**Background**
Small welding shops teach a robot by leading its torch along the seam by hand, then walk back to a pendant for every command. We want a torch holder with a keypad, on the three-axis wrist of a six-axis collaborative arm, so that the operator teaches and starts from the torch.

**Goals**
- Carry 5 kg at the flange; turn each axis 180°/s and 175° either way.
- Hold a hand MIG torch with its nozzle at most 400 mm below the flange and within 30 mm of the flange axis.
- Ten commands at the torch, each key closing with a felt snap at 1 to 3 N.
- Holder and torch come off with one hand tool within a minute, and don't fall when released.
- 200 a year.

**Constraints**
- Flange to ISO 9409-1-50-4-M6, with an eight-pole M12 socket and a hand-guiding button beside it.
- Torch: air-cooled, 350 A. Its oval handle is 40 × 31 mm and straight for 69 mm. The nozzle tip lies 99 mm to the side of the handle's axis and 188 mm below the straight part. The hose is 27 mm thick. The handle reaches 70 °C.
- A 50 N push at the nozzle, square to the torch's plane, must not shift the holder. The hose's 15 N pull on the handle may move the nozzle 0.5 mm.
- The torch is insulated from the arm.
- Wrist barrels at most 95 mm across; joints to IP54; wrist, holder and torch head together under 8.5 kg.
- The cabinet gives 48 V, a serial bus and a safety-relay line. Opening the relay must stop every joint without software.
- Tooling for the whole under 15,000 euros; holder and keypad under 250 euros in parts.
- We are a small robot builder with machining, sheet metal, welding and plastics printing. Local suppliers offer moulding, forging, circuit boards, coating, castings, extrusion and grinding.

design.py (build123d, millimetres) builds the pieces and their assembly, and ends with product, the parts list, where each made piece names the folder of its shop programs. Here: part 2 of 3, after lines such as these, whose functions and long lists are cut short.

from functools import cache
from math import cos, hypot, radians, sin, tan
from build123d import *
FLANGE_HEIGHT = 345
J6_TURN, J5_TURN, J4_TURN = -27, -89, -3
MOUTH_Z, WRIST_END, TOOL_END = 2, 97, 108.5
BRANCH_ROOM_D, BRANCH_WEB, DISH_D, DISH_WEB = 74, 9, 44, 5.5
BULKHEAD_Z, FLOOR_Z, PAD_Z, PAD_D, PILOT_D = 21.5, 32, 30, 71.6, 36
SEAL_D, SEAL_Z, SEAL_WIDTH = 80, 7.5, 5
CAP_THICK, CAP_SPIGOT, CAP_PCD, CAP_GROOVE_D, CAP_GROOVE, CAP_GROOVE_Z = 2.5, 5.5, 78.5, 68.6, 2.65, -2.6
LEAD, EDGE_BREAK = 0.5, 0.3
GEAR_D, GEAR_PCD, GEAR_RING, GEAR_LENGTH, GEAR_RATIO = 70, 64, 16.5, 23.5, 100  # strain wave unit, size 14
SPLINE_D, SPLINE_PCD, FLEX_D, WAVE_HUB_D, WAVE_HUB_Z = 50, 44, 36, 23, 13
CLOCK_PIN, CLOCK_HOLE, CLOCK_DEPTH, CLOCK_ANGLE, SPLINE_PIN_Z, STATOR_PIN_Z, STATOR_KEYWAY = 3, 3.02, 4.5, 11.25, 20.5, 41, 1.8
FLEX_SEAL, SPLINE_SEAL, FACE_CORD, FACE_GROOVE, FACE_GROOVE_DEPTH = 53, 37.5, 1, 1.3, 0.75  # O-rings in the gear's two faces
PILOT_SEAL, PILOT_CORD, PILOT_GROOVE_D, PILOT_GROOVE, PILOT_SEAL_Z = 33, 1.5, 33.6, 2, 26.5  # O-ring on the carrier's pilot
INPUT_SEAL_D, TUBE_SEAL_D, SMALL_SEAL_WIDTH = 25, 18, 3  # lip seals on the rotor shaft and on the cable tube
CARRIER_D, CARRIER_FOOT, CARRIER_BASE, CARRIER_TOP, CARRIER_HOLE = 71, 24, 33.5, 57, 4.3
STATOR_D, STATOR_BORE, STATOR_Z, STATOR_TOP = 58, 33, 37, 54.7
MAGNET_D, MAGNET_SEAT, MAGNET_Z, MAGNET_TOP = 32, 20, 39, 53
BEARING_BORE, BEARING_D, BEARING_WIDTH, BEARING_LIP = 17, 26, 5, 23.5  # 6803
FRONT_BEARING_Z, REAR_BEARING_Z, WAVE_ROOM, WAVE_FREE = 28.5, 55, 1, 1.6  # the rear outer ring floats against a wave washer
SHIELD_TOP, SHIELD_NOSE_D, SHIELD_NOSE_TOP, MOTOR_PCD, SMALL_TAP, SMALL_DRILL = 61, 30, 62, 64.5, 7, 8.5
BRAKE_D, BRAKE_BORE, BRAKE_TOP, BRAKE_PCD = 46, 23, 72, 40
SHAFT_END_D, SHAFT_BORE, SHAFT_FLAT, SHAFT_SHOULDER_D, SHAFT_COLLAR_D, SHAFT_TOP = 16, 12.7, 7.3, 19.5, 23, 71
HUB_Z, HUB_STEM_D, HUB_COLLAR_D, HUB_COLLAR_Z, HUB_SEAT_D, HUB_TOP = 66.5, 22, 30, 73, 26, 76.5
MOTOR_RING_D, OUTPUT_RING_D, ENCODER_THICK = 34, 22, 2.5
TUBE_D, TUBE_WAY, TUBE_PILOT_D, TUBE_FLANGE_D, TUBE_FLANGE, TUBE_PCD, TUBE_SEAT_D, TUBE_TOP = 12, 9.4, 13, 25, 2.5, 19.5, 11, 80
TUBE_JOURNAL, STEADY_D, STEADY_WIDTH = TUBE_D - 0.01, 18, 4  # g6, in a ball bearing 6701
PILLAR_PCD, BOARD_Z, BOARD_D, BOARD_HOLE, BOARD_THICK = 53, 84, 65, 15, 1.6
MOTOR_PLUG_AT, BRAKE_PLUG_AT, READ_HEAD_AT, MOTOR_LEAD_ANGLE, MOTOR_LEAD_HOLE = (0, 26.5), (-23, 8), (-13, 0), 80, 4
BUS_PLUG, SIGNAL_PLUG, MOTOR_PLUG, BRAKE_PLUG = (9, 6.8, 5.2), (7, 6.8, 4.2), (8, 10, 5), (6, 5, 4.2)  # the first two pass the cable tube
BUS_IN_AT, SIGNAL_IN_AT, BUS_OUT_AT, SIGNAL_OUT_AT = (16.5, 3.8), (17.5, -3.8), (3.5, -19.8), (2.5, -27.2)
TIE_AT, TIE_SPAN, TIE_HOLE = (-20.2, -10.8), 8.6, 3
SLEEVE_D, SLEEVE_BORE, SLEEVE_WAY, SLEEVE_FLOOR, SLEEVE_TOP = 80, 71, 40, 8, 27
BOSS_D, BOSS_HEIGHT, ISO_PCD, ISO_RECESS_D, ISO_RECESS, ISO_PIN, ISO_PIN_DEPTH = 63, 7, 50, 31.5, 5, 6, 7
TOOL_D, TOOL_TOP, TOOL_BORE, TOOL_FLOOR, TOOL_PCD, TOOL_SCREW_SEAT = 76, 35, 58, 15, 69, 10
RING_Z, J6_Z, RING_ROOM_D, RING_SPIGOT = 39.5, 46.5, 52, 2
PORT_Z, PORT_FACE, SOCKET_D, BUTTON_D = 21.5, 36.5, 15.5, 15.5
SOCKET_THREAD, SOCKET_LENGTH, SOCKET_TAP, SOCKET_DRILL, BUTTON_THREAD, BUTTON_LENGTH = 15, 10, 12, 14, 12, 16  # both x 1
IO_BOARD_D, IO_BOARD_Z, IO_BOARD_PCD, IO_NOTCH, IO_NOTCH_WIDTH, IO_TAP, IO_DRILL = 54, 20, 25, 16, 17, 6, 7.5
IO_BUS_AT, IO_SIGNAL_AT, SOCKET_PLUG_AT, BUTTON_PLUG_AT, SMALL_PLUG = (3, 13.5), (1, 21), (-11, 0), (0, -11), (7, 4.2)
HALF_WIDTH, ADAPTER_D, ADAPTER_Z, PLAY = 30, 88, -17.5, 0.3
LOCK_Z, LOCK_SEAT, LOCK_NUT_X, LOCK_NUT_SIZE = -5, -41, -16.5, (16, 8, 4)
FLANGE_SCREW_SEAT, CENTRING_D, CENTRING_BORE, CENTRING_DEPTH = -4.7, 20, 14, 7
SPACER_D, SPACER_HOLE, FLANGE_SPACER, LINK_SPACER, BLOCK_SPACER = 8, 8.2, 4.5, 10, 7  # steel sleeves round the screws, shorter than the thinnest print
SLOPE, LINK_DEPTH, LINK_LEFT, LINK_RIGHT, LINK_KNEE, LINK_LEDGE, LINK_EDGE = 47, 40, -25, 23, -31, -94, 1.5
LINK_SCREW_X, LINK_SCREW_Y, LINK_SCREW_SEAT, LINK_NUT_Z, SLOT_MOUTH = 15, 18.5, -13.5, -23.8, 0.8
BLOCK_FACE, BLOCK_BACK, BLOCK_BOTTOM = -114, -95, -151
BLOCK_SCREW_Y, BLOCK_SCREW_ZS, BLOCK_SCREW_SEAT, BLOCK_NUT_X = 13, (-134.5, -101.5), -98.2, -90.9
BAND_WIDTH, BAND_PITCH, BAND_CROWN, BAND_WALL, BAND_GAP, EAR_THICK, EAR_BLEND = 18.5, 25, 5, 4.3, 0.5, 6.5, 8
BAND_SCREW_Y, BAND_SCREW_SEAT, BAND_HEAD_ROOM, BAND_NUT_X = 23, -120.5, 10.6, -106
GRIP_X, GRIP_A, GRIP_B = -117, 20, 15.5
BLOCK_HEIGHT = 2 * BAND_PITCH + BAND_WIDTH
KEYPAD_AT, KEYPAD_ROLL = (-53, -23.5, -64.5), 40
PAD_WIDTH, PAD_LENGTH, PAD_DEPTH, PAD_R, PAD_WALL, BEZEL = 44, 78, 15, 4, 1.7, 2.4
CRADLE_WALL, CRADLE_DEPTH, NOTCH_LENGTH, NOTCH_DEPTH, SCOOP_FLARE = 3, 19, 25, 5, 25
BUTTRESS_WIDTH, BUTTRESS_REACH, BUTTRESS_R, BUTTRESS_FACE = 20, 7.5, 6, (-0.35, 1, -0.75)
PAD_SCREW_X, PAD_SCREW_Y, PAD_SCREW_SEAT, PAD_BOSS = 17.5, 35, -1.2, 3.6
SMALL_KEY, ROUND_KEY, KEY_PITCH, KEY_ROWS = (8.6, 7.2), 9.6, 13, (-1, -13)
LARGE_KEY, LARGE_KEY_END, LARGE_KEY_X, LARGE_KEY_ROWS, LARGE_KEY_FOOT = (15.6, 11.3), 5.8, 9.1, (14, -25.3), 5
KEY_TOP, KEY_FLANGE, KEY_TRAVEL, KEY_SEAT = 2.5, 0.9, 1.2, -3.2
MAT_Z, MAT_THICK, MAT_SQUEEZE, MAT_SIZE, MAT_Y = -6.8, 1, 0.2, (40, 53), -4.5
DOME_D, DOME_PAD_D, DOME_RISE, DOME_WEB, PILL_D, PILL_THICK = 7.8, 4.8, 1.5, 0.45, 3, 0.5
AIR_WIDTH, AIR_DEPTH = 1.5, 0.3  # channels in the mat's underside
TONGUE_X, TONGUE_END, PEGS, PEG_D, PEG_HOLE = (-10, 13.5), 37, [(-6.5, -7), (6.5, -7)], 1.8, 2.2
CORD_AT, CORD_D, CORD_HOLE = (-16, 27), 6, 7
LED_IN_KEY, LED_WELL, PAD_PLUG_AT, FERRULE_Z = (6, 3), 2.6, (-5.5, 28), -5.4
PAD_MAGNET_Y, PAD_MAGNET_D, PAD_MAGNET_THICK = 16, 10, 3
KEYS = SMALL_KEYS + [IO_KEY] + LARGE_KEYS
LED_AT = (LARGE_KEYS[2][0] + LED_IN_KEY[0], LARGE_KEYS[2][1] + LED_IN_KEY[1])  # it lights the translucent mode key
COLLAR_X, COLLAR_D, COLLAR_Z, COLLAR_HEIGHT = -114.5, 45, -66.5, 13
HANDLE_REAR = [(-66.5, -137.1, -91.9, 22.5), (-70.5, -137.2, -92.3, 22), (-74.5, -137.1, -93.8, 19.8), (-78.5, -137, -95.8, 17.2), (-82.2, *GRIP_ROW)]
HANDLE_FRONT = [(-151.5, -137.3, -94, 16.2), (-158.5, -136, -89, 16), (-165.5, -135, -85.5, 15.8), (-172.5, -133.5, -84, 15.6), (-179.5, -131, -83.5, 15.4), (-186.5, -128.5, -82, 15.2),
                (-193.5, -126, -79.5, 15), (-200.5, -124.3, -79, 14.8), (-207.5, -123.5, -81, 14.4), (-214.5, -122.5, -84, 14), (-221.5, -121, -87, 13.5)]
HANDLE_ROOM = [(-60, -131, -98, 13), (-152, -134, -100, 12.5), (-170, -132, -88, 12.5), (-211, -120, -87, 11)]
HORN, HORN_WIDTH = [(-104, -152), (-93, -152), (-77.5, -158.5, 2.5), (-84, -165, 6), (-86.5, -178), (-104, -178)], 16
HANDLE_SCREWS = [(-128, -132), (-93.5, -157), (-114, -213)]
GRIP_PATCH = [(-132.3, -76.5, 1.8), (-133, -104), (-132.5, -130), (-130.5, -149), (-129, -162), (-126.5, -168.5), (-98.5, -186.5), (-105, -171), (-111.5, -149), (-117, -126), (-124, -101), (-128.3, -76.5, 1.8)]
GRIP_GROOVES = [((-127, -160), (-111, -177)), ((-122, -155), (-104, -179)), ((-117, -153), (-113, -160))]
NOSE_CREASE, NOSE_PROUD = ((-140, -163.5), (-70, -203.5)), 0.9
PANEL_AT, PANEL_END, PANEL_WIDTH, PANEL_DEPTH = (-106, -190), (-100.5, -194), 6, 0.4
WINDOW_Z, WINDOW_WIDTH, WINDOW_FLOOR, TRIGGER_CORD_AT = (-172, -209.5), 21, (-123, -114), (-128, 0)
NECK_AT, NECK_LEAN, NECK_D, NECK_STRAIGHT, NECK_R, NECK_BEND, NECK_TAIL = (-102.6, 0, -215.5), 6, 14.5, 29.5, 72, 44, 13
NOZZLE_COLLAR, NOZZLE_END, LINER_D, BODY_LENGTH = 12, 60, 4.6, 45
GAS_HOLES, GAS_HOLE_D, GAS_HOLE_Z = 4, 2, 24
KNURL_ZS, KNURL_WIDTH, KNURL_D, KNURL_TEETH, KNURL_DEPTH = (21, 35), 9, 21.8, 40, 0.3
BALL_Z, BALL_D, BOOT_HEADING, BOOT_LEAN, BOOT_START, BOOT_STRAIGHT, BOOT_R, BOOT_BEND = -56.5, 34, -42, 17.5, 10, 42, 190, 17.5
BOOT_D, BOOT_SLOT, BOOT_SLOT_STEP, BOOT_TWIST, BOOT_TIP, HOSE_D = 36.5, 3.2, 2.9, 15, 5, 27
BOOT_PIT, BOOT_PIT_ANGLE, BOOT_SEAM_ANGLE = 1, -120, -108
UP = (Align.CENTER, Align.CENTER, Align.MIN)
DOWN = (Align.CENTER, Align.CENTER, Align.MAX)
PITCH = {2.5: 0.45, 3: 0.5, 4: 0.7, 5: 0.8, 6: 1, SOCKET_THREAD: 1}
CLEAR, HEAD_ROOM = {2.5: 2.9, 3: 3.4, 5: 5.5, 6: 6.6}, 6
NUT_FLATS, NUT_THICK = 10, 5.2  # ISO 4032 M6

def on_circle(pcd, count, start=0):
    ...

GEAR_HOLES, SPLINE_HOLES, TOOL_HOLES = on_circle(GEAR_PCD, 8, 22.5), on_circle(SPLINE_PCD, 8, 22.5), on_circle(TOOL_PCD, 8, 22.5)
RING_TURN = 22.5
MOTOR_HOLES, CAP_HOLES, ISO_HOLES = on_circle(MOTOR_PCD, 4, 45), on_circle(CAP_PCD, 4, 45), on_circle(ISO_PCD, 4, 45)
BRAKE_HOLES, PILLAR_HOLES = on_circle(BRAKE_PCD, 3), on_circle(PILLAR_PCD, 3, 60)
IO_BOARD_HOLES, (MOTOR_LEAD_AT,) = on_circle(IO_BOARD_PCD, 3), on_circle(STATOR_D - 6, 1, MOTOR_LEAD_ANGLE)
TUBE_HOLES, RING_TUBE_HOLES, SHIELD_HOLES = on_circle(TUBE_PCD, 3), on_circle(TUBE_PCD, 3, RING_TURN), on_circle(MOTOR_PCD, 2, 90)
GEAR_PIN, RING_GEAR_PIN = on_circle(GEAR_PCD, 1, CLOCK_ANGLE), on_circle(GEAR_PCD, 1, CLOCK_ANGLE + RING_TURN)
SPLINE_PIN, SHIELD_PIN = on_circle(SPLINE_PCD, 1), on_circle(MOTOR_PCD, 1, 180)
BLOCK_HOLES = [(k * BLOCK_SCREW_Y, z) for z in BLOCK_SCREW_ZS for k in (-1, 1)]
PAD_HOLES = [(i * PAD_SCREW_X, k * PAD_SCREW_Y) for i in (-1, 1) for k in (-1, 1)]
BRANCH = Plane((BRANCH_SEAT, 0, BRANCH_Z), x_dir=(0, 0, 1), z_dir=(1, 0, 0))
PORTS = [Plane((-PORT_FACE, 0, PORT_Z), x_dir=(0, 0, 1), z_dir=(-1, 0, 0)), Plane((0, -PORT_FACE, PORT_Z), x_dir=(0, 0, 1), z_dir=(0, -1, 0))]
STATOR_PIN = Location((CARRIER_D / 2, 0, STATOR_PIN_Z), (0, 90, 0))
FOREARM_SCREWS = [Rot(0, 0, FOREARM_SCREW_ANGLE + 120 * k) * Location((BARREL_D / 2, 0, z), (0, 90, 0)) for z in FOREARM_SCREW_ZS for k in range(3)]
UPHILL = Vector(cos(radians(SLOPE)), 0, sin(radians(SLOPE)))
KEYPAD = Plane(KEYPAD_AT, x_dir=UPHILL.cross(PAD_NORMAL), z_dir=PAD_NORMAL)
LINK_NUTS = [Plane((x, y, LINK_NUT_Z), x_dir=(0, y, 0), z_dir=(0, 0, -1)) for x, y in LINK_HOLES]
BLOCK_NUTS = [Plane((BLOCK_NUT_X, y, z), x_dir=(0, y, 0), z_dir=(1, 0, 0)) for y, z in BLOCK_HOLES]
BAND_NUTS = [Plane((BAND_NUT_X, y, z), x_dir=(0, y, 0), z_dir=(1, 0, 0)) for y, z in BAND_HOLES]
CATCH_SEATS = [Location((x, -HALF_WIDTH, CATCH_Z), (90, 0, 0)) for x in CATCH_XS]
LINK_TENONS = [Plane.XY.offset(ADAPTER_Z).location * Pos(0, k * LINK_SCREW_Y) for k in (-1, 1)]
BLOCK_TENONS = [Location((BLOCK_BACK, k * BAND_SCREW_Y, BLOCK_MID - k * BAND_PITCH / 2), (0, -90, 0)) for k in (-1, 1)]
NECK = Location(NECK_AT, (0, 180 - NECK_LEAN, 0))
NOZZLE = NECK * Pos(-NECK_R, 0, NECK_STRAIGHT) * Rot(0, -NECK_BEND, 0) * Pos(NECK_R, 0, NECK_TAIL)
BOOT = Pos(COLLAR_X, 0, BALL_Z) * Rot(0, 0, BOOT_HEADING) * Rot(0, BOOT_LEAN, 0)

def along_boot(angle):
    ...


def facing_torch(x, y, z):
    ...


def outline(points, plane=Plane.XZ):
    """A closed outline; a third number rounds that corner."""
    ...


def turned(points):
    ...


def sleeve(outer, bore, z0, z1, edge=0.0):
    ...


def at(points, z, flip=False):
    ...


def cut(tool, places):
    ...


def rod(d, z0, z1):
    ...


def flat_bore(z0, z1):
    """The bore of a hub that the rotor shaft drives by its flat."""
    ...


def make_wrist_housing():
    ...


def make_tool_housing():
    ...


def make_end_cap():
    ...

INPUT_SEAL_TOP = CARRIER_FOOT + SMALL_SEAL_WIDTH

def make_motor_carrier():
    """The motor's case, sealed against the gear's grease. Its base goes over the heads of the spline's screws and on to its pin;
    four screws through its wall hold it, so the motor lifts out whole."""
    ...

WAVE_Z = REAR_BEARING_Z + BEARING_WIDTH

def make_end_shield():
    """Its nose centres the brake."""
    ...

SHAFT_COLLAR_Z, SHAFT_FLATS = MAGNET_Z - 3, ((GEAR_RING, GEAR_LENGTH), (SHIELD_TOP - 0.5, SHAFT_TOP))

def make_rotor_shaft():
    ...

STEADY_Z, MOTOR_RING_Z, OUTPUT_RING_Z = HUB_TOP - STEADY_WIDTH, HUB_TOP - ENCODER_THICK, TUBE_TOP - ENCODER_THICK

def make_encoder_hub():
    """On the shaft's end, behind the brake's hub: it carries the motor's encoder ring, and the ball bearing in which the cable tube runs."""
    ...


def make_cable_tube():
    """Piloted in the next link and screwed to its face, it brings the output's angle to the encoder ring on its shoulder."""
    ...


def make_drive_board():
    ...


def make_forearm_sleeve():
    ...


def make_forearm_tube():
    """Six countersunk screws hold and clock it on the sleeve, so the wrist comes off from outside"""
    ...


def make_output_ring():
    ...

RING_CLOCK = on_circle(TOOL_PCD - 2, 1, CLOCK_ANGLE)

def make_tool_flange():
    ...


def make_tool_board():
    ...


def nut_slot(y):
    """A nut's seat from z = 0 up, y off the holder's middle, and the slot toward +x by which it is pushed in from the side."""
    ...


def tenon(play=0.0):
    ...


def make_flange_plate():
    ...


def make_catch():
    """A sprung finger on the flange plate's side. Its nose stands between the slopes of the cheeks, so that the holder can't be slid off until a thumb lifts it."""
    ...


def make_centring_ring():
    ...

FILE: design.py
def make_link():
    rise = tan(radians(SLOPE))
    back = LINK_KNEE + LINK_DEPTH / cos(radians(SLOPE))
    side = [(LINK_LEFT, ADAPTER_Z), (LINK_RIGHT, ADAPTER_Z), (LINK_RIGHT, LINK_KNEE), (LINK_RIGHT + (BLOCK_BOTTOM - LINK_KNEE) / rise, BLOCK_BOTTOM), (BLOCK_BACK, BLOCK_BOTTOM),
            (BLOCK_BACK, LINK_LEDGE), (LINK_RIGHT + (LINK_LEDGE - back) / rise, LINK_LEDGE), (LINK_LEFT, back + (LINK_LEFT - LINK_RIGHT) * rise)]
    end, flare = PAD_LENGTH / 2 + CRADLE_WALL, 20 * tan(radians(SCOOP_FLARE))
    edge = PAD_WIDTH / 2 + CRADLE_WALL
    with BuildPart() as buttress:  # under the cradle's lower corner
        with BuildSketch(Plane.XY):
            with Locations((edge - BUTTRESS_WIDTH / 2, -end)):
                RectangleRounded(BUTTRESS_WIDTH, 2 * BUTTRESS_REACH, BUTTRESS_R)
        extrude(amount=-CRADLE_DEPTH)
        split(bisect_by=Plane((edge - PAD_R, -end, 0), z_dir=BUTTRESS_FACE), keep=Keep.TOP)
    with BuildPart() as part:
        extrude(outline(side), HALF_WIDTH, both=True)
        chamfer(part.edges().filter_by(lambda e: abs(e.center().Y) > 1 and BLOCK_BACK + 4 < e.center().X and e.center().Z < ADAPTER_Z - 1), LINK_EDGE)
        # The cradle stands out of the link's side; the link's corner is scooped away above it
        with BuildSketch(KEYPAD):
            RectangleRounded(2 * edge, 2 * end, PAD_R)
        extrude(amount=-CRADLE_DEPTH)
        with Locations(KEYPAD):
            add(buttress.part)
        split(bisect_by=Plane.YZ.offset(BLOCK_BACK), keep=Keep.TOP)
        extrude(outline([(-end, 0), (end, 0), (end + flare, 20), (-end - flare, 20)], Plane(KEYPAD_AT, x_dir=UPHILL, z_dir=KEYPAD.x_dir)), 40, both=True, mode=Mode.SUBTRACT)
        with BuildSketch(KEYPAD):
            RectangleRounded(PAD_WIDTH + 2 * PLAY, PAD_LENGTH + 2 * PLAY, PAD_R)
        extrude(amount=-PAD_DEPTH, mode=Mode.SUBTRACT)
        notch = [(-NOTCH_LENGTH / 2 - 1, 1), (NOTCH_DEPTH - NOTCH_LENGTH / 2, -NOTCH_DEPTH, 4), (NOTCH_LENGTH / 2 - NOTCH_DEPTH, -NOTCH_DEPTH, 4), (NOTCH_LENGTH / 2 + 1, 1)]
        extrude(outline(notch, Plane(KEYPAD_AT, x_dir=UPHILL, z_dir=KEYPAD.x_dir)), edge + 1, both=True, mode=Mode.SUBTRACT)
        cut(rod(PAD_MAGNET_D + 0.2, -PAD_DEPTH - PAD_MAGNET_THICK, -PAD_DEPTH), [KEYPAD.location * Pos(0, k * PAD_MAGNET_Y) for k in (-1, 1)])
        with Locations(*LINK_TENONS, *BLOCK_TENONS):
            add(tenon())
        for nuts, y, wall in ((LINK_NUTS, LINK_SCREW_Y, ADAPTER_Z - LINK_NUT_Z), (BLOCK_NUTS, BLOCK_SCREW_Y, BLOCK_NUT_X - BLOCK_BACK)):
            cut(nut_slot(y), nuts)
            cut(turned([(0, -wall), (SPACER_HOLE / 2, -wall), (SPACER_HOLE / 2, 0), (CLEAR[6] / 2, 0), (CLEAR[6] / 2, 10), (0, 10)]), nuts)
    return part.part


def make_clamp_block():
    with BuildPart() as part:
        with BuildSketch(Plane.XY.offset(BLOCK_BOTTOM)) as plan:
            with Locations(((BLOCK_FACE + BLOCK_BACK) / 2, 0)):
                Rectangle(BLOCK_BACK - BLOCK_FACE, 2 * HALF_WIDTH)
            chamfer(plan.vertices().group_by(Axis.X)[0], 1.5)
            chamfer(plan.vertices().group_by(Axis.X)[-1], 0.6)
            with Locations((GRIP_X, 0)):
                Ellipse(GRIP_A, GRIP_B, rotation=180, mode=Mode.SUBTRACT)
        extrude(amount=BLOCK_HEIGHT)
        cut(nut_slot(BAND_SCREW_Y), BAND_NUTS)
        cut(rod(CLEAR[6], BLOCK_FACE - BAND_NUT_X, 8), BAND_NUTS)
        with BuildSketch(Plane.YZ.offset(BLOCK_SCREW_SEAT)):  # the screws' heads lie under the handle
            with Locations(*[(0, z) for z in BLOCK_SCREW_ZS]):
                SlotCenterToCenter(2 * BLOCK_SCREW_Y, 11)
        extrude(amount=BLOCK_FACE - BLOCK_SCREW_SEAT, mode=Mode.SUBTRACT)
        cut(rod(SPACER_HOLE, BLOCK_SCREW_SEAT - BLOCK_BACK, 0), [facing_torch(BLOCK_SCREW_SEAT, y, z) for y, z in BLOCK_HOLES])
        cut(tenon(0.2), BLOCK_TENONS)
    return part.part


def make_band():
    """Round its own origin, the middle of the handle; its ears stop short of the block, so that the screws squeeze the handle, and land on it before they are overstrained."""
    tip = BLOCK_FACE - BAND_GAP - GRIP_X
    with BuildPart() as part:
        with BuildSketch() as plan:
            Ellipse(GRIP_A + BAND_CROWN, GRIP_B + BAND_WALL)
            split(bisect_by=Plane.YZ.offset(tip), keep=Keep.BOTTOM)
            with Locations((tip - EAR_THICK / 2, 0)):
                RectangleRounded(EAR_THICK, 2 * HALF_WIDTH, 1.2)
            fillet(plan.vertices().filter_by(lambda v: abs(v.X - tip + EAR_THICK) < 0.01 and abs(v.Y) < HALF_WIDTH - 2), EAR_BLEND)
            Ellipse(GRIP_A, GRIP_B, mode=Mode.SUBTRACT)
            Rectangle(5, 2 * GRIP_B + 0.4, align=(Align.MIN, Align.CENTER), mode=Mode.SUBTRACT)
        extrude(amount=BAND_WIDTH / 2, both=True)
        cut(turned([(0, 20), (BAND_HEAD_ROOM / 2, 20), (BAND_HEAD_ROOM / 2, 0), (CLEAR[6] / 2, 0), (CLEAR[6] / 2, -EAR_THICK), (0, -EAR_THICK)]), [facing_torch(BAND_SCREW_SEAT - GRIP_X, k * BAND_SCREW_Y, 0) for k in (-1, 1)])
    return part.part


# ---------------------------------------------------------------- Keypad
def key_outline(kind, grow=0.0):
    """A key's plan round its contact. kind: small, round, or the side (-1, 1) of a large one."""
    with BuildSketch() as plan:
        if kind == "small":
            RectangleRounded(SMALL_KEY[0] + 2 * grow, SMALL_KEY[1] + 2 * grow, 1 + grow)
        elif kind == "round":
            Circle(ROUND_KEY / 2 + grow)
        else:
            x, foot = kind * (LARGE_KEY[0] / 2 + grow), -LARGE_KEY_FOOT - grow
            high, low = LARGE_KEY[1] - LARGE_KEY_FOOT + grow, LARGE_KEY_END - LARGE_KEY_FOOT + 0.6 * grow
            with BuildLine():
                Polyline((-x, high), (-x, foot), (x, foot), (x, low))
                ThreePointArc((x, low), (0, (high + low) / 2 + 1.5), (-x, high))
            make_face()
            fillet(plan.vertices(), 1.4 + grow)
    return plan.sketch


KEY_KINDS = ["small"] * 5 + ["round", -1, 1, -1, 1]


def key_cap(kind):
    """Its flange lies under the bezel. It stands on its dome alone, so that a large key, pressed at one end, tips and still closes the contact."""
    with BuildPart() as part:
        extrude(Pos(0, 0, -BEZEL) * key_outline(kind), BEZEL + KEY_TOP, dir=(0, 0, 1))
        fillet(part.edges().group_by(Axis.Z)[-1], 0.8)
        extrude(Pos(0, 0, KEY_SEAT) * key_outline(kind, KEY_FLANGE), -BEZEL - KEY_SEAT, dir=(0, 0, 1))
    return part.part


def make_small_key():
    return key_cap("small")


def make_round_key():
    return key_cap("round")


def make_left_key():
    return key_cap(-1)


def make_right_key():
    return key_cap(1)


def make_bezel():
    rib = MAT_Z + MAT_THICK - MAT_SQUEEZE
    with BuildPart() as part:
        with BuildSketch():
            RectangleRounded(PAD_WIDTH, PAD_LENGTH, PAD_R)
        extrude(amount=-BEZEL)
        chamfer(part.edges().group_by(Axis.Z)[-1], 0.4)
        with BuildSketch(Plane.XY.offset(-BEZEL)):  # ribs that press the mat on the board
            with Locations(*[(k * (MAT_SIZE[0] / 2 - 0.45), MAT_Y) for k in (-1, 1)]):
                Rectangle(1.1, MAT_SIZE[1] - 1)
            with Locations((0, (KEY_ROWS[0] + LARGE_KEY_ROWS[0]) / 2)):
                Rectangle(MAT_SIZE[0] - 1, 1.6)
        extrude(amount=BEZEL + rib)
        with Locations(*at(PEGS, 0)):  # they locate the mat and the board
            add(rod(PEG_D, MAT_Z - BOARD_THICK + 0.3, -BEZEL))
        for kind, (x, y) in zip(KEY_KINDS, KEYS):
            extrude(Pos(x, y) * key_outline(kind, PLAY), BEZEL, dir=(0, 0, -1), mode=Mode.SUBTRACT)
        with Locations(*PAD_HOLES):
            CounterBoreHole(CLEAR[2.5] / 2, 2.8, -PAD_SCREW_SEAT, BEZEL)
        cut(rod(CORD_HOLE, -BEZEL, 0), at([CORD_AT], 0))
    return part.part


def make_keypad_tray():
    floor, ledge = PAD_WALL - PAD_DEPTH, MAT_Z - BOARD_THICK
    inner = (PAD_WIDTH - 2 * PAD_WALL, PAD_LENGTH - 2 * PAD_WALL)
    magnets = [(0, k * PAD_MAGNET_Y) for k in (-1, 1)]
    with BuildPart() as part:
        with BuildSketch(Plane.XY.offset(-PAD_DEPTH)):
            RectangleRounded(PAD_WIDTH, PAD_LENGTH, PAD_R)
        extrude(amount=PAD_DEPTH - BEZEL)
        chamfer(part.edges().group_by(Axis.Z)[0], 0.8)
        for z, inset in ((ledge, 0), (floor, 1.5)):  # the board lies on the ledge
            with BuildSketch(Plane.XY.offset(z)):
                Rectangle(inner[0] - 2 * inset, inner[1] - 2 * inset)
                with Locations(*[(x * 1.1, y * 1.05) for x, y in PAD_HOLES]):
                    RectangleRounded(2 * (PAD_BOSS + 0.1 * PAD_SCREW_X), 2 * (PAD_BOSS + 0.05 * PAD_SCREW_Y), 1.5, mode=Mode.SUBTRACT)
            extrude(amount=-BEZEL - z, mode=Mode.SUBTRACT)
        with Locations(*at(PEGS, floor)):
            Cylinder(2, ledge - floor, align=UP)
        with Locations(*at(magnets, floor)):
            Cylinder(PAD_MAGNET_D / 2 + 1.6, PAD_MAGNET_THICK + 1 - PAD_WALL, align=UP)
        cut(rod(PAD_MAGNET_D + 0.2, 0, PAD_MAGNET_THICK), at(magnets, -PAD_DEPTH))
        cut(turned([(0, 0), (1.75, 0), (1.75, -4), (1.45, -4), (1.45, -6.5), (0, -6.5)]), at(PAD_HOLES, -BEZEL))
    return part.part


PILL_Z = MAT_Z + KEY_TRAVEL
BOARD_FOOT, BOARD_SHOULDER = MAT_Y - MAT_SIZE[1] / 2, MAT_Y + MAT_SIZE[1] / 2


def air_channels():
    """They join the domes of each row, and lead out at both ends of the mat without passing under the bezel's ribs"""
    with BuildPart() as part:
        with BuildSketch(Plane.XY.offset(MAT_Z)):
            for rows, reach in ((KEY_ROWS, KEY_PITCH), (LARGE_KEY_ROWS, LARGE_KEY_X)):
                with Locations(*[(0, y) for y in rows]):
                    Rectangle(2 * reach, AIR_WIDTH)
            for row, end in ((KEY_ROWS[0], BOARD_FOOT), (LARGE_KEY_ROWS[0], BOARD_SHOULDER)):
                with Locations((0, (row + end) / 2)):
                    Rectangle(AIR_WIDTH, abs(end - row))
        extrude(amount=AIR_DEPTH)
    return part.part


def make_key_mat():
    """Shore A 60: each dome's web buckles at 2 N, half way down, and the force falls to 1.2 N before the pill lands on the board."""
    top, base, pad = KEY_SEAT + 0.1, MAT_Z + MAT_THICK, PILL_Z + PILL_THICK
    run = (DOME_D - DOME_PAD_D) / 2
    foot, neck = DOME_D / 2 - DOME_WEB * hypot(run, DOME_RISE) / DOME_RISE, DOME_PAD_D / 2 - 0.2
    roof = base + (foot - neck) * DOME_RISE / run
    with BuildPart() as part:
        with BuildSketch(Plane.XY.offset(MAT_Z)):
            with Locations((0, MAT_Y)):
                RectangleRounded(*MAT_SIZE, 1)
        extrude(amount=MAT_THICK)
        with Locations(*KEYS):
            add(turned([(0, base), (DOME_D / 2, base), (DOME_PAD_D / 2, base + DOME_RISE), (DOME_PAD_D / 2 - 0.05, top), (0, top)]))
        cut(turned([(0, MAT_Z), (foot + 0.1, MAT_Z), (foot, base), (neck, roof), (PILL_D / 2 + 0.15, roof), (PILL_D / 2 + 0.1, pad), (0, pad)]), at(KEYS, 0))
        add(air_channels(), mode=Mode.SUBTRACT)
        cut(rod(LED_WELL, MAT_Z, base), at([LED_AT], 0))
        cut(rod(PEG_D + 0.1, MAT_Z, base), at(PEGS, 0))
    return part.part


KEYPAD_BOARD = [(-MAT_SIZE[0] / 2, BOARD_FOOT), (MAT_SIZE[0] / 2, BOARD_FOOT), (MAT_SIZE[0] / 2, BOARD_SHOULDER), (TONGUE_X[1], BOARD_SHOULDER, 1), (TONGUE_X[1], TONGUE_END),
                (TONGUE_X[0], TONGUE_END), (TONGUE_X[0], BOARD_SHOULDER, 1), (-MAT_SIZE[0] / 2, BOARD_SHOULDER)]


def make_keypad_board():
    with BuildPart() as part:
        extrude(outline(KEYPAD_BOARD, Plane.XY), BOARD_THICK, dir=(0, 0, 1))
        cut(rod(PEG_HOLE, 0, BOARD_THICK), at(PEGS, 0))
    return part.part


# ---------------------------------------------------------------- Standard parts
def screw(kind, d, length):
    """kind: cap (ISO 4762), lobed (ISO 14579), button (ISO 7380), sunk (ISO 10642) or pan (ISO 7045)."""
    head, high, key = {("cap", 2.5): (4.5, 2.5, 2), ("cap", 3): (5.5, 3, 2.5), ("cap", 4): (7, 4, 3), ("cap", 5): (8.5, 5, 4), ("lobed", 6): (10, 6, 5.6),
                       ("button", 6): (10.5, 3.3, 4), ("sunk", 2.5): (5.6, 0, 1.5), ("sunk", 3): (6.72, 0, 2), ("pan", 2.5): (5, 2.1, 0)}[kind, d]
    r, tip = head / 2, 0.6 * PITCH[d]
    crown = {"cap": [(d / 2, 0), (r, 0), (r, 0.9 * high), (r - 0.1 * high, high)], "sunk": [(d / 2, d / 2 - r), (r, 0)],
             "button": [(d / 2, 0), (r, 0), (r, 0.15 * high), (0.85 * r, 0.5 * high), (0.48 * r, high)], "pan": [(d / 2, 0), (r, 0), (r, 0.45 * high), (0.85 * r, 0.8 * high), (0.58 * r, high)]}["cap" if kind == "lobed" else kind]
    with BuildPart() as part:
        revolve(outline([(0, -length), (d / 2 - tip, -length), (d / 2, tip - length), *crown, (0, high)]), Axis.Z)
        with BuildSketch(Plane.XY.offset(high)):
            if kind == "lobed":
                Circle(key / 2)
                with PolarLocations(0.55 * key, 6):
                    Circle(0.19 * key, mode=Mode.SUBTRACT)
            elif key:
                RegularPolygon(key / 2, 6, major_radius=False)
            else:
                Rectangle(2.6, 0.6)
                Rectangle(0.6, 2.6)
        extrude(amount=-0.55 * (high or d), mode=Mode.SUBTRACT)
    return part.part


def hexagon(flats, height):
    with BuildPart() as part:
        with BuildSketch():
            RegularPolygon(flats / 2, 6, major_radius=False)
        extrude(amount=height)
    return part.part


def make_nut():
    r = NUT_FLATS / 2
    with BuildPart() as part:
        add(hexagon(NUT_FLATS, NUT_THICK))
        revolve(outline([(3, 0), (r, 0), (r + 1, 0.8), (r + 1, NUT_THICK - 0.8), (r, NUT_THICK), (3, NUT_THICK)]), Axis.Z, mode=Mode.INTERSECT)
    return part.part


def make_lock_nut():
    with BuildPart() as part:
        Box(*LOCK_NUT_SIZE, align=UP)
        add(rod(5, 0, LOCK_NUT_SIZE[2]), mode=Mode.SUBTRACT)
    return part.part


def make_spacer(length):
    """From the screw's seat at z = 0 down through the plastic, which stands over its far end until the screw is tight."""
    return sleeve(SPACER_D, 6.4, -length, 0, 0.2)


def make_pillar(height, socket):
    with BuildPart() as part:
        add([hexagon(5, height), rod(3, -5, 0)])
        add(rod(3, height - socket, height), mode=Mode.SUBTRACT)
    return part.part


def make_dowel(d, length):
    return turned([(0, 0), (0.4 * d, 0), (d / 2, 0.1 * d), (d / 2, length - 0.1 * d), (0.4 * d, length), (0, length)])


def make_o_ring(bore, cord):
    with BuildPart() as part:
        Torus((bore + cord) / 2, cord / 2)
    return part.part


def bearing_ring(outer):
    """One ring of the 6803."""
    r, seat, middle = (10, BEARING_D / 2, BEARING_WIDTH / 2) if outer else (9.95, BEARING_BORE / 2, BEARING_WIDTH / 2)
    edge = seat - 0.3 if outer else seat + 0.3
    return turned([(edge, 0), (r, 0), (r, middle - 0.5), (r + 0.3, middle - 0.4), (r + 0.3, middle + 0.4), (r, middle + 0.5), (r, BEARING_WIDTH),
                   (edge, BEARING_WIDTH), (seat, BEARING_WIDTH - 0.3), (seat, 0.3)])


def make_wave_washer():
    strip, reach = 0.25, BEARING_D / 2 - 0.2
    wave = [(reach * k / 3, (WAVE_ROOM - strip) * (k % 2)) for k in range(-3, 4)]
    with BuildPart() as part:
        extrude(outline([*wave, *[(x, z + strip) for x, z in wave[::-1]]]), reach + 1, both=True)
        add(sleeve(2 * reach - 0.1, 2 * reach - 4, -1, 2), mode=Mode.INTERSECT)
    return part.part


def make_cable_tie():
    """Through two holes of the board and round both bus cables, so that their twist stays off the plugs"""
    with BuildPart() as part:
        with BuildSketch(Plane.XZ):
            with Locations((0, 2.9)):
                RectangleRounded(TIE_SPAN + 0.8, 7.4, 1)
                RectangleRounded(TIE_SPAN - 0.8, 5.8, 0.2, mode=Mode.SUBTRACT)
        extrude(amount=1, both=True)
    return part.part


# ---------------------------------------------------------------- Bought units of the joints
def face_groove(seal, z0):
    return sleeve(seal + FACE_CORD + FACE_GROOVE, seal + FACE_CORD - FACE_GROOVE, z0, z0 + FACE_GROOVE_DEPTH)


def make_flexspline():
    """The hat with the outer ring of the crossed-roller bearing: the joint's output."""
    with BuildPart() as part:
        revolve(outline([(FLEX_D / 2 - 0.5, 0.5), (FLEX_D / 2 + 6, 0.5), (FLEX_D / 2 + 6, 0), (GEAR_D / 2, 0), (GEAR_D / 2, GEAR_RING - LEAD), (GEAR_D / 2 - LEAD, GEAR_RING), (27.05, GEAR_RING),
                         (27.05, 12), (29.05, 10), (27.05, 8), (27.05, 2.4), (FLEX_D / 2 + 6, 2.4), (FLEX_D / 2 + 6, 1), (FLEX_D / 2, 1), (FLEX_D / 2, GEAR_LENGTH - 0.5), (FLEX_D / 2 - 0.5, GEAR_LENGTH - 0.5)]), Axis.Z)
        add(face_groove(FLEX_SEAL, 0), mode=Mode.SUBTRACT)
        cut(rod(CLEAR[3], 0, GEAR_RING), at(GEAR_HOLES, 0))
        cut(rod(CLOCK_HOLE, 0, CLOCK_DEPTH), at(GEAR_PIN, 0))
    return part.part


def make_circular_spline():
    """With the inner ring of the crossed-roller bearing."""
    with BuildPart() as part:
        revolve(outline([(FLEX_D / 2 + 1, 3), (27, 3), (27, 8), (29, 10), (27, 12), (27, GEAR_RING), (SPLINE_D / 2 - 0.01, GEAR_RING), (SPLINE_D / 2 - 0.01, GEAR_LENGTH - LEAD), (SPLINE_D / 2 - LEAD, GEAR_LENGTH),
                         (FLEX_D / 2 + 0.1, GEAR_LENGTH), (FLEX_D / 2 + 0.1, GEAR_RING), (FLEX_D / 2 + 1, GEAR_RING)]), Axis.Z)
        add(face_groove(SPLINE_SEAL, GEAR_LENGTH - FACE_GROOVE_DEPTH), mode=Mode.SUBTRACT)
        cut(rod(3, GEAR_RING, GEAR_LENGTH), at(SPLINE_HOLES, 0))
        cut(rod(CLOCK_HOLE, SPLINE_PIN_Z, GEAR_LENGTH), at(SPLINE_PIN, 0))
    return part.part


def make_wave_generator():
    """Its hub holds the seal that runs on the cable tube."""
    seal_top = WAVE_HUB_Z + SMALL_SEAL_WIDTH
    with BuildPart() as part:
        revolve(outline([(SHAFT_END_D / 2 - 1, seal_top), (TUBE_SEAL_D / 2, seal_top), (TUBE_SEAL_D / 2, WAVE_HUB_Z + 0.3), (TUBE_SEAL_D / 2 + 0.3, WAVE_HUB_Z), (WAVE_HUB_D / 2, WAVE_HUB_Z),
                         (WAVE_HUB_D / 2, GEAR_RING), (FLEX_D / 2 - 0.55, GEAR_RING), (FLEX_D / 2 - 0.55, GEAR_LENGTH - 0.7), (11, GEAR_LENGTH - 0.7), (11, GEAR_LENGTH),
                         (SHAFT_END_D / 2 - 1, GEAR_LENGTH)]), Axis.Z)
        add(flat_bore(GEAR_RING, GEAR_LENGTH), mode=Mode.SUBTRACT)
    return part.part


def make_lip_seal(bore, outer, width):
    """Its back stands on z = 0, and its lip points up, to the grease."""
    k, r, rim = width / 5, bore / 2, outer / 2
    return turned([(rim, 0), (rim, width), (rim - 2 * k, width), (rim - 2 * k, k), (r + 1.5 * k, k), (r + k, 3 * k), (r, 3 * k), (r, 2 * k), (r + 0.6 * k, 0)])


def make_stator():
    """Its keyway turns the lead to the shield's hole."""
    with BuildPart() as part:
        add(sleeve(STATOR_D - 0.04, STATOR_D - 8, STATOR_Z, STATOR_TOP, 0.4))
        add(sleeve(STATOR_D - 2, STATOR_BORE, MAGNET_Z + 2, MAGNET_TOP - 2))
        with Locations((0, 0, (STATOR_Z + STATOR_TOP) / 2)):
            with PolarLocations(22, 12):
                Box(8, 8, STATOR_TOP - STATOR_Z - 0.6)
        with Locations((STATOR_D / 2, 0, STATOR_Z)):
            Box(2 * STATOR_KEYWAY, CLOCK_PIN + 0.1, STATOR_PIN_Z - STATOR_Z + 2, align=UP, mode=Mode.SUBTRACT)
    return part.part


def make_brake():
    with BuildPart() as part:
        add(sleeve(BRAKE_D, BRAKE_BORE, SHIELD_TOP, BRAKE_TOP, LEAD))
        add(rod(SHIELD_NOSE_D + 0.04, SHIELD_TOP, SHIELD_NOSE_TOP + 0.2), mode=Mode.SUBTRACT)
        add(rod(35, SHIELD_TOP + 2, SHIELD_TOP + 4.2), mode=Mode.SUBTRACT)
        cut(rod(CLEAR[2.5], SHIELD_TOP, BRAKE_TOP), at(BRAKE_HOLES, 0))
    return part.part


def make_brake_disc():
    with BuildPart() as part:
        add(rod(20, SHAFT_FLATS[1][0], HUB_Z))
        add(rod(34, SHIELD_TOP + 2.1, SHIELD_TOP + 4.1))
        add(flat_bore(SHAFT_FLATS[1][0], HUB_Z), mode=Mode.SUBTRACT)
    return part.part


def make_read_head():
    """Hangs under the board, 1 mm above each magnetic ring."""
    with BuildPart() as part:
        Box(10, 9, BOARD_Z - TUBE_TOP - 1, align=DOWN)
        with Locations((-2, 0)):
            Box(6, 9, BOARD_Z - HUB_TOP - 1, align=DOWN)
    return part.part


def plug(length, width, height):
    """A keyed plug in its header, with its latch; the lead leaves toward +x."""
    with BuildPart() as part:
        Box(length, width, height, align=UP)
        with Locations(*[(length / 2, k * width / 2, 0) for k in (-1, 1)]):
            Box(length / 2, 1.2, height, align=UP, mode=Mode.SUBTRACT)
        with Locations(*[(length / 4, k * width / 5, height) for k in (-1, 1)]):
            Box(length / 2, 0.6, 0.8, mode=Mode.SUBTRACT)
    return part.part


SOCKET_RIM, COUPLING_D, COUPLING_DEPTH = 1.5, 12, 8  # IEC 61076-2-101, A-coded: the plug screws into M12 x 1


def make_tool_socket():
    floor = SOCKET_RIM - COUPLING_DEPTH
    with BuildPart() as part:
        revolve(outline([(0, -SOCKET_LENGTH), (SOCKET_THREAD / 2, -SOCKET_LENGTH), (SOCKET_THREAD / 2, 0), (SOCKET_D / 2, 0), (SOCKET_D / 2, SOCKET_RIM), (COUPLING_D / 2, SOCKET_RIM),
                         (COUPLING_D / 2, floor), (4, floor), (4, 0.5), (0, 0.5)]), Axis.Z)
        cut(rod(1, -4, 1), at(on_circle(5.4, 7) + [(0, 0)], 0))
        cut(rod(1.6, floor, 1), at([(-4, 0)], 0))
    return part.part


def make_drag_button():
    return turned([(0, -BUTTON_LENGTH), (BUTTON_THREAD / 2, -BUTTON_LENGTH), (BUTTON_THREAD / 2, 0), (BUTTON_D / 2, 0), (BUTTON_D / 2, 1.2), (BUTTON_D / 2 - 1, 2),
                   (5.4, 2), (5.4, 0.8), (5, 0.8), (5, 1.8), (2.5, 1.2), (0, 1)])


def cable_bush(d, bore, flange, length):
    """Its flange stands on z = 0, and its shank points down."""
    return turned([(bore / 2, -length), (d / 2 - 0.2, -length), (d / 2, 0.4 - length), (d / 2, 0), (flange / 2, 0), (flange / 2, 0.8), (bore / 2 + 0.3, 0.8), (bore / 2, 0.4)])


def make_grommet():
    r = CORD_HOLE / 2
    return turned([(CORD_D / 2, -BEZEL - 1), (r + 0.3, -BEZEL - 1), (r + 0.7, -BEZEL), (r, -BEZEL), (r, 0), (r + 1, 0), (r + 1, 1.5), (r, 3), (CORD_D / 2, 3)])


# ---------------------------------------------------------------- The bought torch
def ovals(rows, grow=0.0, ruled=False):
    with BuildPart() as part:
        for z, back, belly, half in rows:
            with BuildSketch(Plane.XY.offset(z)):
                with Locations(((back + belly) / 2, 0)):
                    Ellipse((belly - back) / 2 + grow, half + grow)
        loft(ruled=ruled)
    return part.part


@cache
def handle_body(grow):
    with BuildPart() as part:
        with BuildSketch(Plane.XY.offset(HANDLE_FRONT[0][0])):
            with Locations((GRIP_X, 0)):
                Ellipse(GRIP_A + grow, GRIP_B + grow)
        extrude(amount=HANDLE_REAR[-1][0] - HANDLE_FRONT[0][0])
        add(ovals(HANDLE_REAR, grow))
        add(ovals(HANDLE_FRONT, grow))
    return part.part


def across(sketch):
    """A side view, drawn out through the near half of the handle."""
    with BuildPart() as part:
        extrude(sketch, 30, dir=(0, -1, 0))
    return part.part


def window(wall):
    """The recess in the handle's back, made for a remote module."""
    (top, foot), (x0, x1) = WINDOW_Z, WINDOW_FLOOR
    with BuildPart() as part:
        with BuildSketch(Plane.YZ.offset(-145)):
            with Locations((0, (top + foot) / 2)):
                RectangleRounded(WINDOW_WIDTH + 2 * wall, top - foot + 2 * wall, 6 + wall)
        extrude(amount=40)
        split(bisect_by=Plane((x0 + wall, 0, top), z_dir=(top - foot, 0, x1 - x0)), keep=Keep.BOTTOM)
    return part.part

def screw_wells(d):
    with BuildPart() as part:
        with Locations(*[Location((x, -5, z), (90, 0, 0)) for x, z in HANDLE_SCREWS]):
            Cylinder(d / 2, 20, align=UP)
    return part.part


@cache
def make_near_shell():
    (x0, z0), (x1, z1) = NOSE_CREASE
    crease = Plane((x0, 0, z0), z_dir=(z0 - z1, 0, x1 - x0))
    with BuildPart() as room:
        add(ovals(HANDLE_ROOM, ruled=True))
        add(window(1.5), mode=Mode.SUBTRACT)
        with Locations(*[Location((x, 0, z), (90, 0, 0)) for x, z in HANDLE_SCREWS]):
            Cylinder(3.8, 50, mode=Mode.SUBTRACT)
    with BuildSketch(Plane.XZ) as oval:
        SlotCenterPoint(PANEL_AT, PANEL_END, PANEL_WIDTH)
    with BuildPart() as panel:
        add(across(oval.sketch))
        add(ovals(HANDLE_FRONT, NOSE_PROUD - PANEL_DEPTH), mode=Mode.SUBTRACT)
    with BuildPart() as nose:
        add(ovals(HANDLE_FRONT, NOSE_PROUD))
        add(panel.part, mode=Mode.SUBTRACT)
        split(bisect_by=crease, keep=Keep.BOTTOM)
    with BuildPart() as horn:
        extrude(outline(HORN), HORN_WIDTH / 2, both=True)
        fillet(horn.edges().filter_by(lambda e: abs(e.center().Y) > 1 and e.center().X > -100 and e.center().Z > -177), 2)
    with BuildPart() as bed:
        add(across(outline(GRIP_PATCH)))
        add(handle_body(-1.1), mode=Mode.SUBTRACT)
    with BuildPart() as part:
        add([handle_body(0), horn.part])
        add(bed.part, mode=Mode.SUBTRACT)
        add(nose.part)
        split(bisect_by=Plane.XZ.offset(0.1), keep=Keep.TOP)
        split(bisect_by=Plane(NECK), keep=Keep.BOTTOM)
        add([room.part, window(0), screw_wells(5.4)], mode=Mode.SUBTRACT)
        cut(rod(NECK_D + 0.2, -BODY_LENGTH, 1), [NECK])
        cut(rod(7.6, -2, 8), at([TRIGGER_CORD_AT], WINDOW_Z[0]))
        cut(rod(2.6, -1, 6), [Location((x, 0, z), (90, 0, 0)) for x, z in HANDLE_SCREWS])
    return part.part


@cache
def make_near_grip():
    with BuildSketch(Plane.XZ) as patch:
        add(outline(GRIP_PATCH, Plane.XY))
        offset(amount=-0.1, kind=Kind.INTERSECTION)
    with BuildSketch(Plane.XZ) as lines:
        for a, b in GRIP_GROOVES:
            SlotCenterPoint(((a[0] + b[0]) / 2, (a[1] + b[1]) / 2), b, 0.9)
    with BuildPart() as grooves:
        add(across(lines.sketch))
        add(handle_body(-0.6), mode=Mode.SUBTRACT)
    with BuildPart() as part:
        add(across(patch.sketch))
        add(handle_body(-0.05), mode=Mode.INTERSECT)
        add([handle_body(-1.0), grooves.part, screw_wells(5.6)], mode=Mode.SUBTRACT)
    return part.part


def far(shape):
    with BuildPart() as part:
        mirror(shape, Plane.XZ)
    return part.part


def make_collar():
    r = COLLAR_D / 2
    with BuildPart() as part:
        revolve(outline([(BALL_D / 2 + 0.1, 0), (r, 0), (r, COLLAR_HEIGHT - 3), (r - 3.5, COLLAR_HEIGHT), (BALL_D / 2 + 0.1, COLLAR_HEIGHT)]), Axis.Z)
        with PolarLocations(r + 0.9, 8, 175):
            with Locations(Location((0, 0, COLLAR_HEIGHT / 2 + 2), (0, -10, 0))):
                Box(2.6, 2.6, COLLAR_HEIGHT, rotation=(0, 0, 45), mode=Mode.SUBTRACT)
    return part.part


def make_ball_joint():
    with BuildPart() as part:
        Sphere(BALL_D / 2, -15, 35, align=None)
        add(rod(HOSE_D, BOOT_START - 1, BOOT_START + 10))
        add(rod(20, -BALL_D, BALL_D), mode=Mode.SUBTRACT)
    return part.part


def bent(outer, bore, start, straight, radius, bend, tail=0):
    """A tube along z that bends toward +x (toward -x if the radius is negative)."""
    turn = bend if radius > 0 else -bend
    with BuildPart() as part:
        add(sleeve(outer, bore, start, straight))
        with BuildSketch(Plane.XY.offset(straight)):
            Circle(outer / 2)
            Circle(bore / 2, mode=Mode.SUBTRACT)
        revolve(axis=Axis((radius, 0, straight), (0, turn, 0)), revolution_arc=bend)
        if tail:
            with Locations(Pos(radius, 0, straight) * Rot(0, turn, 0) * Pos(-radius, 0, 0)):
                add(sleeve(outer, bore, 0, tail))
    return part.part


def make_boot():
    def slots(flare):
        """Two, with a web between them; the bend opens the outer one by flare."""
        with BuildPart() as pair:
            for side, mouth in ((1, BOOT_SLOT + flare), (-1, BOOT_SLOT)):
                wedge = [(side * 3, -BOOT_SLOT / 2), (side * 22, -mouth / 2), (side * 22, mouth / 2), (side * 3, BOOT_SLOT / 2)]
                extrude(outline(wedge, Plane.YZ), BOOT_D, both=True)
        return pair.part

    with BuildPart() as part:
        add(bent(BOOT_D, HOSE_D + 1, BOOT_START, BOOT_STRAIGHT, BOOT_R, BOOT_BEND))
        with Locations(along_boot(BOOT_BEND)):
            add(turned([(HOSE_D / 2 + 0.5, 0), (BOOT_D / 2, 0), (HOSE_D / 2 + 2, BOOT_TIP), (HOSE_D / 2 + 0.5, BOOT_TIP)]))
        add(turned([(HOSE_D / 2, BOOT_START), (BOOT_D / 2 + 0.8, BOOT_START, 1), (BOOT_D / 2 + 0.8, BOOT_START + 3), (HOSE_D / 2, BOOT_START + 3)]))
        cut(rod(BOOT_PIT, 0, 2), [Rot(0, 0, BOOT_PIT_ANGLE + 45 * k) * Location((BOOT_D / 2, 0, BOOT_START + 1.8), (0, 90, 0)) for k in range(8)])
        cut(rod(0.4, BOOT_START + 10, BOOT_STRAIGHT - 2), at(on_circle(BOOT_D, 2, BOOT_SEAM_ANGLE), 0))
        for k in range(6):
            cut(slots(0 if k % 2 else 4.5), [along_boot(0.8 + k * BOOT_SLOT_STEP) * Rot(0, 0, 90 * (k % 2 + 1) + BOOT_TWIST - BOOT_HEADING)])
    return part.part


def make_hose_clip():
    with BuildPart() as part:
        add(rod(BOOT_D + 1.2, BOOT_START + 3, BOOT_START + 10))
        with Locations(Location((0, BOOT_D / 2 + 3, BOOT_START + 6.7), (0, 90, 0))):  # the worm's housing
            Cylinder(3.2, 16)
        add(rod(BOOT_D, 0, BOOT_STRAIGHT), mode=Mode.SUBTRACT)
    return part.part


def make_neck_nut():
    with BuildPart() as part:
        with BuildSketch():
            RegularPolygon(10.2, 6, major_radius=False, rotation=10)
        extrude(amount=11)
        revolve(outline([(0, 0), (11.3, 0), (11.3, 9.8), (10, 11), (0, 11)]), Axis.Z, mode=Mode.INTERSECT)
        add(rod(18, 11, 15))
        add(rod(NECK_D, 0, 15), mode=Mode.SUBTRACT)
    return part.part


def make_nozzle_collar():
    return turned([(NECK_D / 2, 0), (9, 0), (10, 1), (10, 2.5), (9.5, 3), (10.2, 3.5), (10.2, NOZZLE_COLLAR), (NECK_D / 2, NOZZLE_COLLAR)])


def make_tip_holder():
    """The shielding gas comes down the neck round the liner, and leaves by the cross holes into the nozzle."""
    with BuildPart() as part:
        revolve(outline([(3, 12), (5.5, 12), (5.5, 39), (3, 39), (3, 31), (0.8, 31), (0.8, 26), (3, 26)]), Axis.Z)
        with Locations((0, 0, GAS_HOLE_Z)):
            with PolarLocations(0, GAS_HOLES, 45):
                Cylinder(GAS_HOLE_D / 2, NECK_D / 2, rotation=(0, 90, 0), align=UP, mode=Mode.SUBTRACT)
    return part.part


def make_nozzle():
    z, r = NOZZLE_COLLAR, KNURL_D / 2
    band = [(10.2, 0), (r, 0.8), *[p for k in (2.7, 4.5, 6.3) for p in ((r, k - KNURL_DEPTH), (r - KNURL_DEPTH, k), (r, k + KNURL_DEPTH))], (r, KNURL_WIDTH - 0.8), (10.2, KNURL_WIDTH)]
    with BuildPart() as part:
        revolve(outline([(8.5, z), (10.2, z), *[(x, start + y) for start in KNURL_ZS for x, y in band], (10.2, z + 35), (7.5, NOZZLE_END, 0.6), (6, NOZZLE_END), (8.5, z + 35)]), Axis.Z)
        with BuildSketch(Plane.XY.offset(z)):
            with PolarLocations(r + 0.1, KNURL_TEETH, 180 / KNURL_TEETH):
                RegularPolygon(KNURL_DEPTH + 0.2, 4)
        extrude(amount=NOZZLE_END - z, mode=Mode.SUBTRACT)
    return part.part


if __name__ == "__main__":
    holder = Pos(0, 0, FLANGE_HEIGHT)
    keypad, neck, nozzle, boot = holder * KEYPAD.location, holder * NECK, holder * NOZZLE, holder * BOOT
    j6 = holder * Pos(0, 0, J6_Z) * Rot(0, 0, J6_TURN)
    j5 = j6 * BRANCH.location * Rot(0, 0, J5_TURN)
    j4 = j5 * BRANCH.location * Rot(0, 0, J4_TURN)
    forearm = j4 * BRANCH.location
    joints = [j4, j5, j6]
    outputs = [j5 * BRANCH.location, j6 * BRANCH.location, holder * Pos(0, 0, J6_Z) * Rot(0, 0, RING_TURN)]
    caps = [j * Pos(0, 0, end) for j, end in zip(joints, (WRIST_END, WRIST_END, TOOL_END))]
    board_top, io_top = BOARD_Z + BOARD_THICK, IO_BOARD_Z + BOARD_THICK

    def each(shape, frames, places=(Location(),)):
        return [frame * Location(place) * shape for frame in frames for place in places]

    def facing(angle, z, *places):
        return [Location((x, y, z), (0, 0, angle)) for x, y in places]

    button, nut, pin = screw("button", 6, 16), make_nut(), make_dowel(CLOCK_PIN, 8)
    bus_plug, signal_plug = plug(*BUS_PLUG), plug(*SIGNAL_PLUG)
    bush_seat, block_seats = Location((0, 0, -DISH_WEB), (180, 0, 0)), [facing_torch(BLOCK_SCREW_SEAT, y, z) for y, z in BLOCK_HOLES]
    bearing_zs = at([(0, 0)], FRONT_BEARING_Z) + at([(0, 0)], REAR_BEARING_Z)
    left_key, right_key, magnet = make_left_key(), make_right_key(), rod(PAD_MAGNET_D, 0, PAD_MAGNET_THICK)
    magnets = [(0, k * PAD_MAGNET_Y) for k in (-1, 1)]

    assembly = Compound(children=[
        forearm * make_forearm_tube(),  # Forearm tube-1
        forearm * make_forearm_sleeve(),  # Forearm sleeve-1
        *each(pin, [forearm], at(GEAR_PIN, LEAD - CLOCK_DEPTH)),  # Sleeve pin
        *each(screw("cap", 3, 16), [forearm], at(GEAR_HOLES, SLEEVE_FLOOR)),  # Sleeve screw
        *each(screw("sunk", 3, 8), [forearm], [p * Pos(0, 0, -0.14) for p in FOREARM_SCREWS]),  # Forearm screw
        *each(make_wrist_housing(), [j4, j5]),  # Wrist housing
        j6 * make_tool_housing(),  # Tool housing-1
        *each(make_lip_seal(GEAR_D, SEAL_D, SEAL_WIDTH), joints, [Pos(0, 0, SEAL_Z - SEAL_WIDTH)]),  # Lip seal
        *each(make_flexspline(), outputs),  # Flexspline
        *each(make_o_ring(FLEX_SEAL, FACE_CORD), outputs, [Pos(0, 0, FACE_GROOVE_DEPTH / 2)]),  # Flexspline seal
        *each(pin, outputs, at(GEAR_PIN, LEAD - CLOCK_DEPTH)),  # Gear pin
        *each(make_circular_spline(), joints),  # Circular spline
        *each(make_o_ring(SPLINE_SEAL, FACE_CORD), joints, [Pos(0, 0, GEAR_LENGTH - FACE_GROOVE_DEPTH / 2)]),  # Spline seal
        *each(make_dowel(CLOCK_PIN, 12), joints, at(SPLINE_PIN, SPLINE_PIN_Z)),  # Spline pin
        *each(make_wave_generator(), joints),  # Wave generator
        *each(make_lip_seal(TUBE_D, TUBE_SEAL_D, SMALL_SEAL_WIDTH), joints, at([(0, 0)], WAVE_HUB_Z + SMALL_SEAL_WIDTH, flip=True)),  # Tube seal
        *each(screw("cap", 3, 25), outputs, at(GEAR_HOLES, GEAR_RING)),  # Gear screw
        *each(make_cable_tube(), outputs),  # Cable tube
        *each(screw("cap", 2.5, 8), outputs, at(TUBE_HOLES, TUBE_FLANGE)),  # Tube screw
        *each(cable_bush(TUBE_WAY + 0.3, 7.6, TUBE_SEAT_D, 4), outputs, [bush_seat, Pos(0, 0, TUBE_TOP)]),  # Tube bush
        forearm * bush_seat * cable_bush(TUBE_PILOT_D + 0.3, 9.6, 16, 4),  # Inlet bush-1
        *each(make_motor_carrier(), joints),  # Motor carrier
        *each(make_o_ring(PILOT_SEAL, PILOT_CORD), joints, [Pos(0, 0, PILOT_SEAL_Z)]),  # Pilot seal
        *each(make_lip_seal(BEARING_BORE, INPUT_SEAL_D, SMALL_SEAL_WIDTH), joints, at([(0, 0)], INPUT_SEAL_TOP, flip=True)),  # Input seal
        *each(screw("cap", 3, 12), joints, at(SPLINE_HOLES, PAD_Z)),  # Spline screw
        *each(make_rotor_shaft(), joints),  # Rotor shaft
        *each(sleeve(MAGNET_D, MAGNET_SEAT + 0.04, MAGNET_Z, MAGNET_TOP, 0.4), joints),  # Rotor
        *each(make_stator(), joints),  # Stator
        *each(pin, joints, [STATOR_PIN * Pos(0, 0, -8.1)]),  # Stator pin
        *each(bearing_ring(outer=False), joints, bearing_zs),  # Bearing inner
        *each(bearing_ring(outer=True), joints, bearing_zs),  # Bearing outer
        *each(make_wave_washer(), joints, [Pos(0, 0, WAVE_Z)]),  # Wave washer
        *each(make_end_shield(), joints),  # End shield
        *each(pin, joints, at(SHIELD_PIN, CARRIER_TOP - CLOCK_DEPTH + LEAD)),  # Shield pin
        *each(screw("cap", 2.5, 10), joints, at(SHIELD_HOLES, SHIELD_TOP)),  # Shield screw
        *each(cable_bush(MOTOR_LEAD_HOLE + 0.2, 2.8, 4.8, SHIELD_TOP - REAR_BEARING_Z), joints, at([MOTOR_LEAD_AT], SHIELD_TOP)),  # Lead bush
        *each(screw("cap", 4, 40), joints, at(MOTOR_HOLES, SHIELD_TOP)),  # Motor screw
        *each(make_brake(), joints),  # Brake
        *each(make_brake_disc(), joints),  # Brake disc
        *each(screw("cap", 2.5, 16), joints, at(BRAKE_HOLES, BRAKE_TOP)),  # Brake screw
        *each(make_encoder_hub(), joints),  # Encoder hub
        *each(sleeve(STEADY_D, 14.6, STEADY_Z, HUB_TOP, 0.2), joints),  # Steady bearing
        *each(sleeve(14.5, TUBE_D, STEADY_Z, HUB_TOP, 0.2), outputs),  # Steady bearing inner
        *each(sleeve(MOTOR_RING_D, HUB_SEAT_D + 0.02, MOTOR_RING_Z, HUB_TOP, 0.2), joints),  # Motor encoder ring
        *each(sleeve(OUTPUT_RING_D, TUBE_SEAT_D + 0.02, OUTPUT_RING_Z, TUBE_TOP, 0.1), outputs),  # Output encoder ring
        *each(make_pillar(BOARD_Z - SHIELD_TOP, 7), joints, at(PILLAR_HOLES, SHIELD_TOP)),  # Pillar
        *each(make_drive_board(), joints, [Pos(0, 0, BOARD_Z)]),  # Drive board
        *each(make_read_head(), joints, at([READ_HEAD_AT], BOARD_Z)),  # Read head
        *each(bus_plug, joints, facing(0, board_top, BUS_IN_AT) + facing(180, board_top, BUS_OUT_AT)),  # Bus plug
        *each(signal_plug, joints, facing(0, board_top, SIGNAL_IN_AT) + facing(180, board_top, SIGNAL_OUT_AT)),  # Signal plug
        *each(plug(*MOTOR_PLUG), joints, facing(270, board_top, MOTOR_PLUG_AT)),  # Motor plug
        *each(plug(*BRAKE_PLUG), joints, facing(90, board_top, BRAKE_PLUG_AT)),  # Brake plug
        *each(make_cable_tie(), joints, at([TIE_AT], BOARD_Z)),  # Cable tie
        *each(screw("cap", 3, 6), joints, at(PILLAR_HOLES, board_top)),  # Board screw
        *each(make_end_cap(), caps),  # End cap
        *each(make_o_ring(68, 2), caps, [Pos(0, 0, CAP_GROOVE_Z)]),  # Cap seal
        *each(screw("sunk", 2.5, 8), caps, at(CAP_HOLES, CAP_THICK - 0.05)),  # Cap screw
        holder * make_output_ring(),  # Output ring-1
        holder * make_tool_flange(),  # Tool flange-1
        *each(pin, [holder], at(RING_CLOCK, TOOL_TOP - CLOCK_DEPTH + LEAD)),  # Clocking pin
        *each(screw("cap", 2.5, 30), [holder], at(TOOL_HOLES, TOOL_SCREW_SEAT, flip=True)),  # Tool screw
        holder * PORTS[0].location * make_tool_socket(),  # Tool socket-1
        holder * PORTS[1].location * make_drag_button(),  # Drag button-1
        *each(make_pillar(IO_BOARD_Z - TOOL_FLOOR, 4), [holder], at(IO_BOARD_HOLES, TOOL_FLOOR)),  # Short pillar
        holder * Pos(0, 0, IO_BOARD_Z) * make_tool_board(),  # Tool board-1
        holder * Pos(*IO_BUS_AT, io_top) * bus_plug,  # Tool bus plug-1
        holder * Pos(*IO_SIGNAL_AT, io_top) * signal_plug,  # Tool signal plug-1
        holder * Location((*SOCKET_PLUG_AT, io_top), (0, 0, 180)) * plug(SMALL_PLUG[0], 13, SMALL_PLUG[1]),  # Socket plug-1
        holder * Location((*BUTTON_PLUG_AT, io_top), (0, 0, 270)) * plug(SMALL_PLUG[0], 6, SMALL_PLUG[1]),  # Button plug-1
        *each(screw("cap", 3, 5), [holder], at(IO_BOARD_HOLES, io_top)),  # Tool board screw
        holder * make_flange_plate(),  # Flange plate-1
        holder * make_centring_ring(),  # Centring ring-1
        holder * Pos(ISO_PCD / 2, 0, -ISO_PIN) * make_dowel(ISO_PIN, 12),  # Dowel-1
        *each(make_spacer(FLANGE_SPACER), [holder], at(ISO_HOLES, FLANGE_SCREW_SEAT, flip=True)),  # Flange spacer
        *each(sleeve(12, 6.4, 0, 1.6), [holder], at(ISO_HOLES, FLANGE_SCREW_SEAT, flip=True)),  # Washer
        *each(button, [holder], at(ISO_HOLES, FLANGE_SCREW_SEAT - 1.6, flip=True)),  # Flange screw
        holder * make_catch(),  # Catch-1
        *each(sleeve(3.5, 2.5, -4, 0), [holder], CATCH_SEATS),  # Catch insert
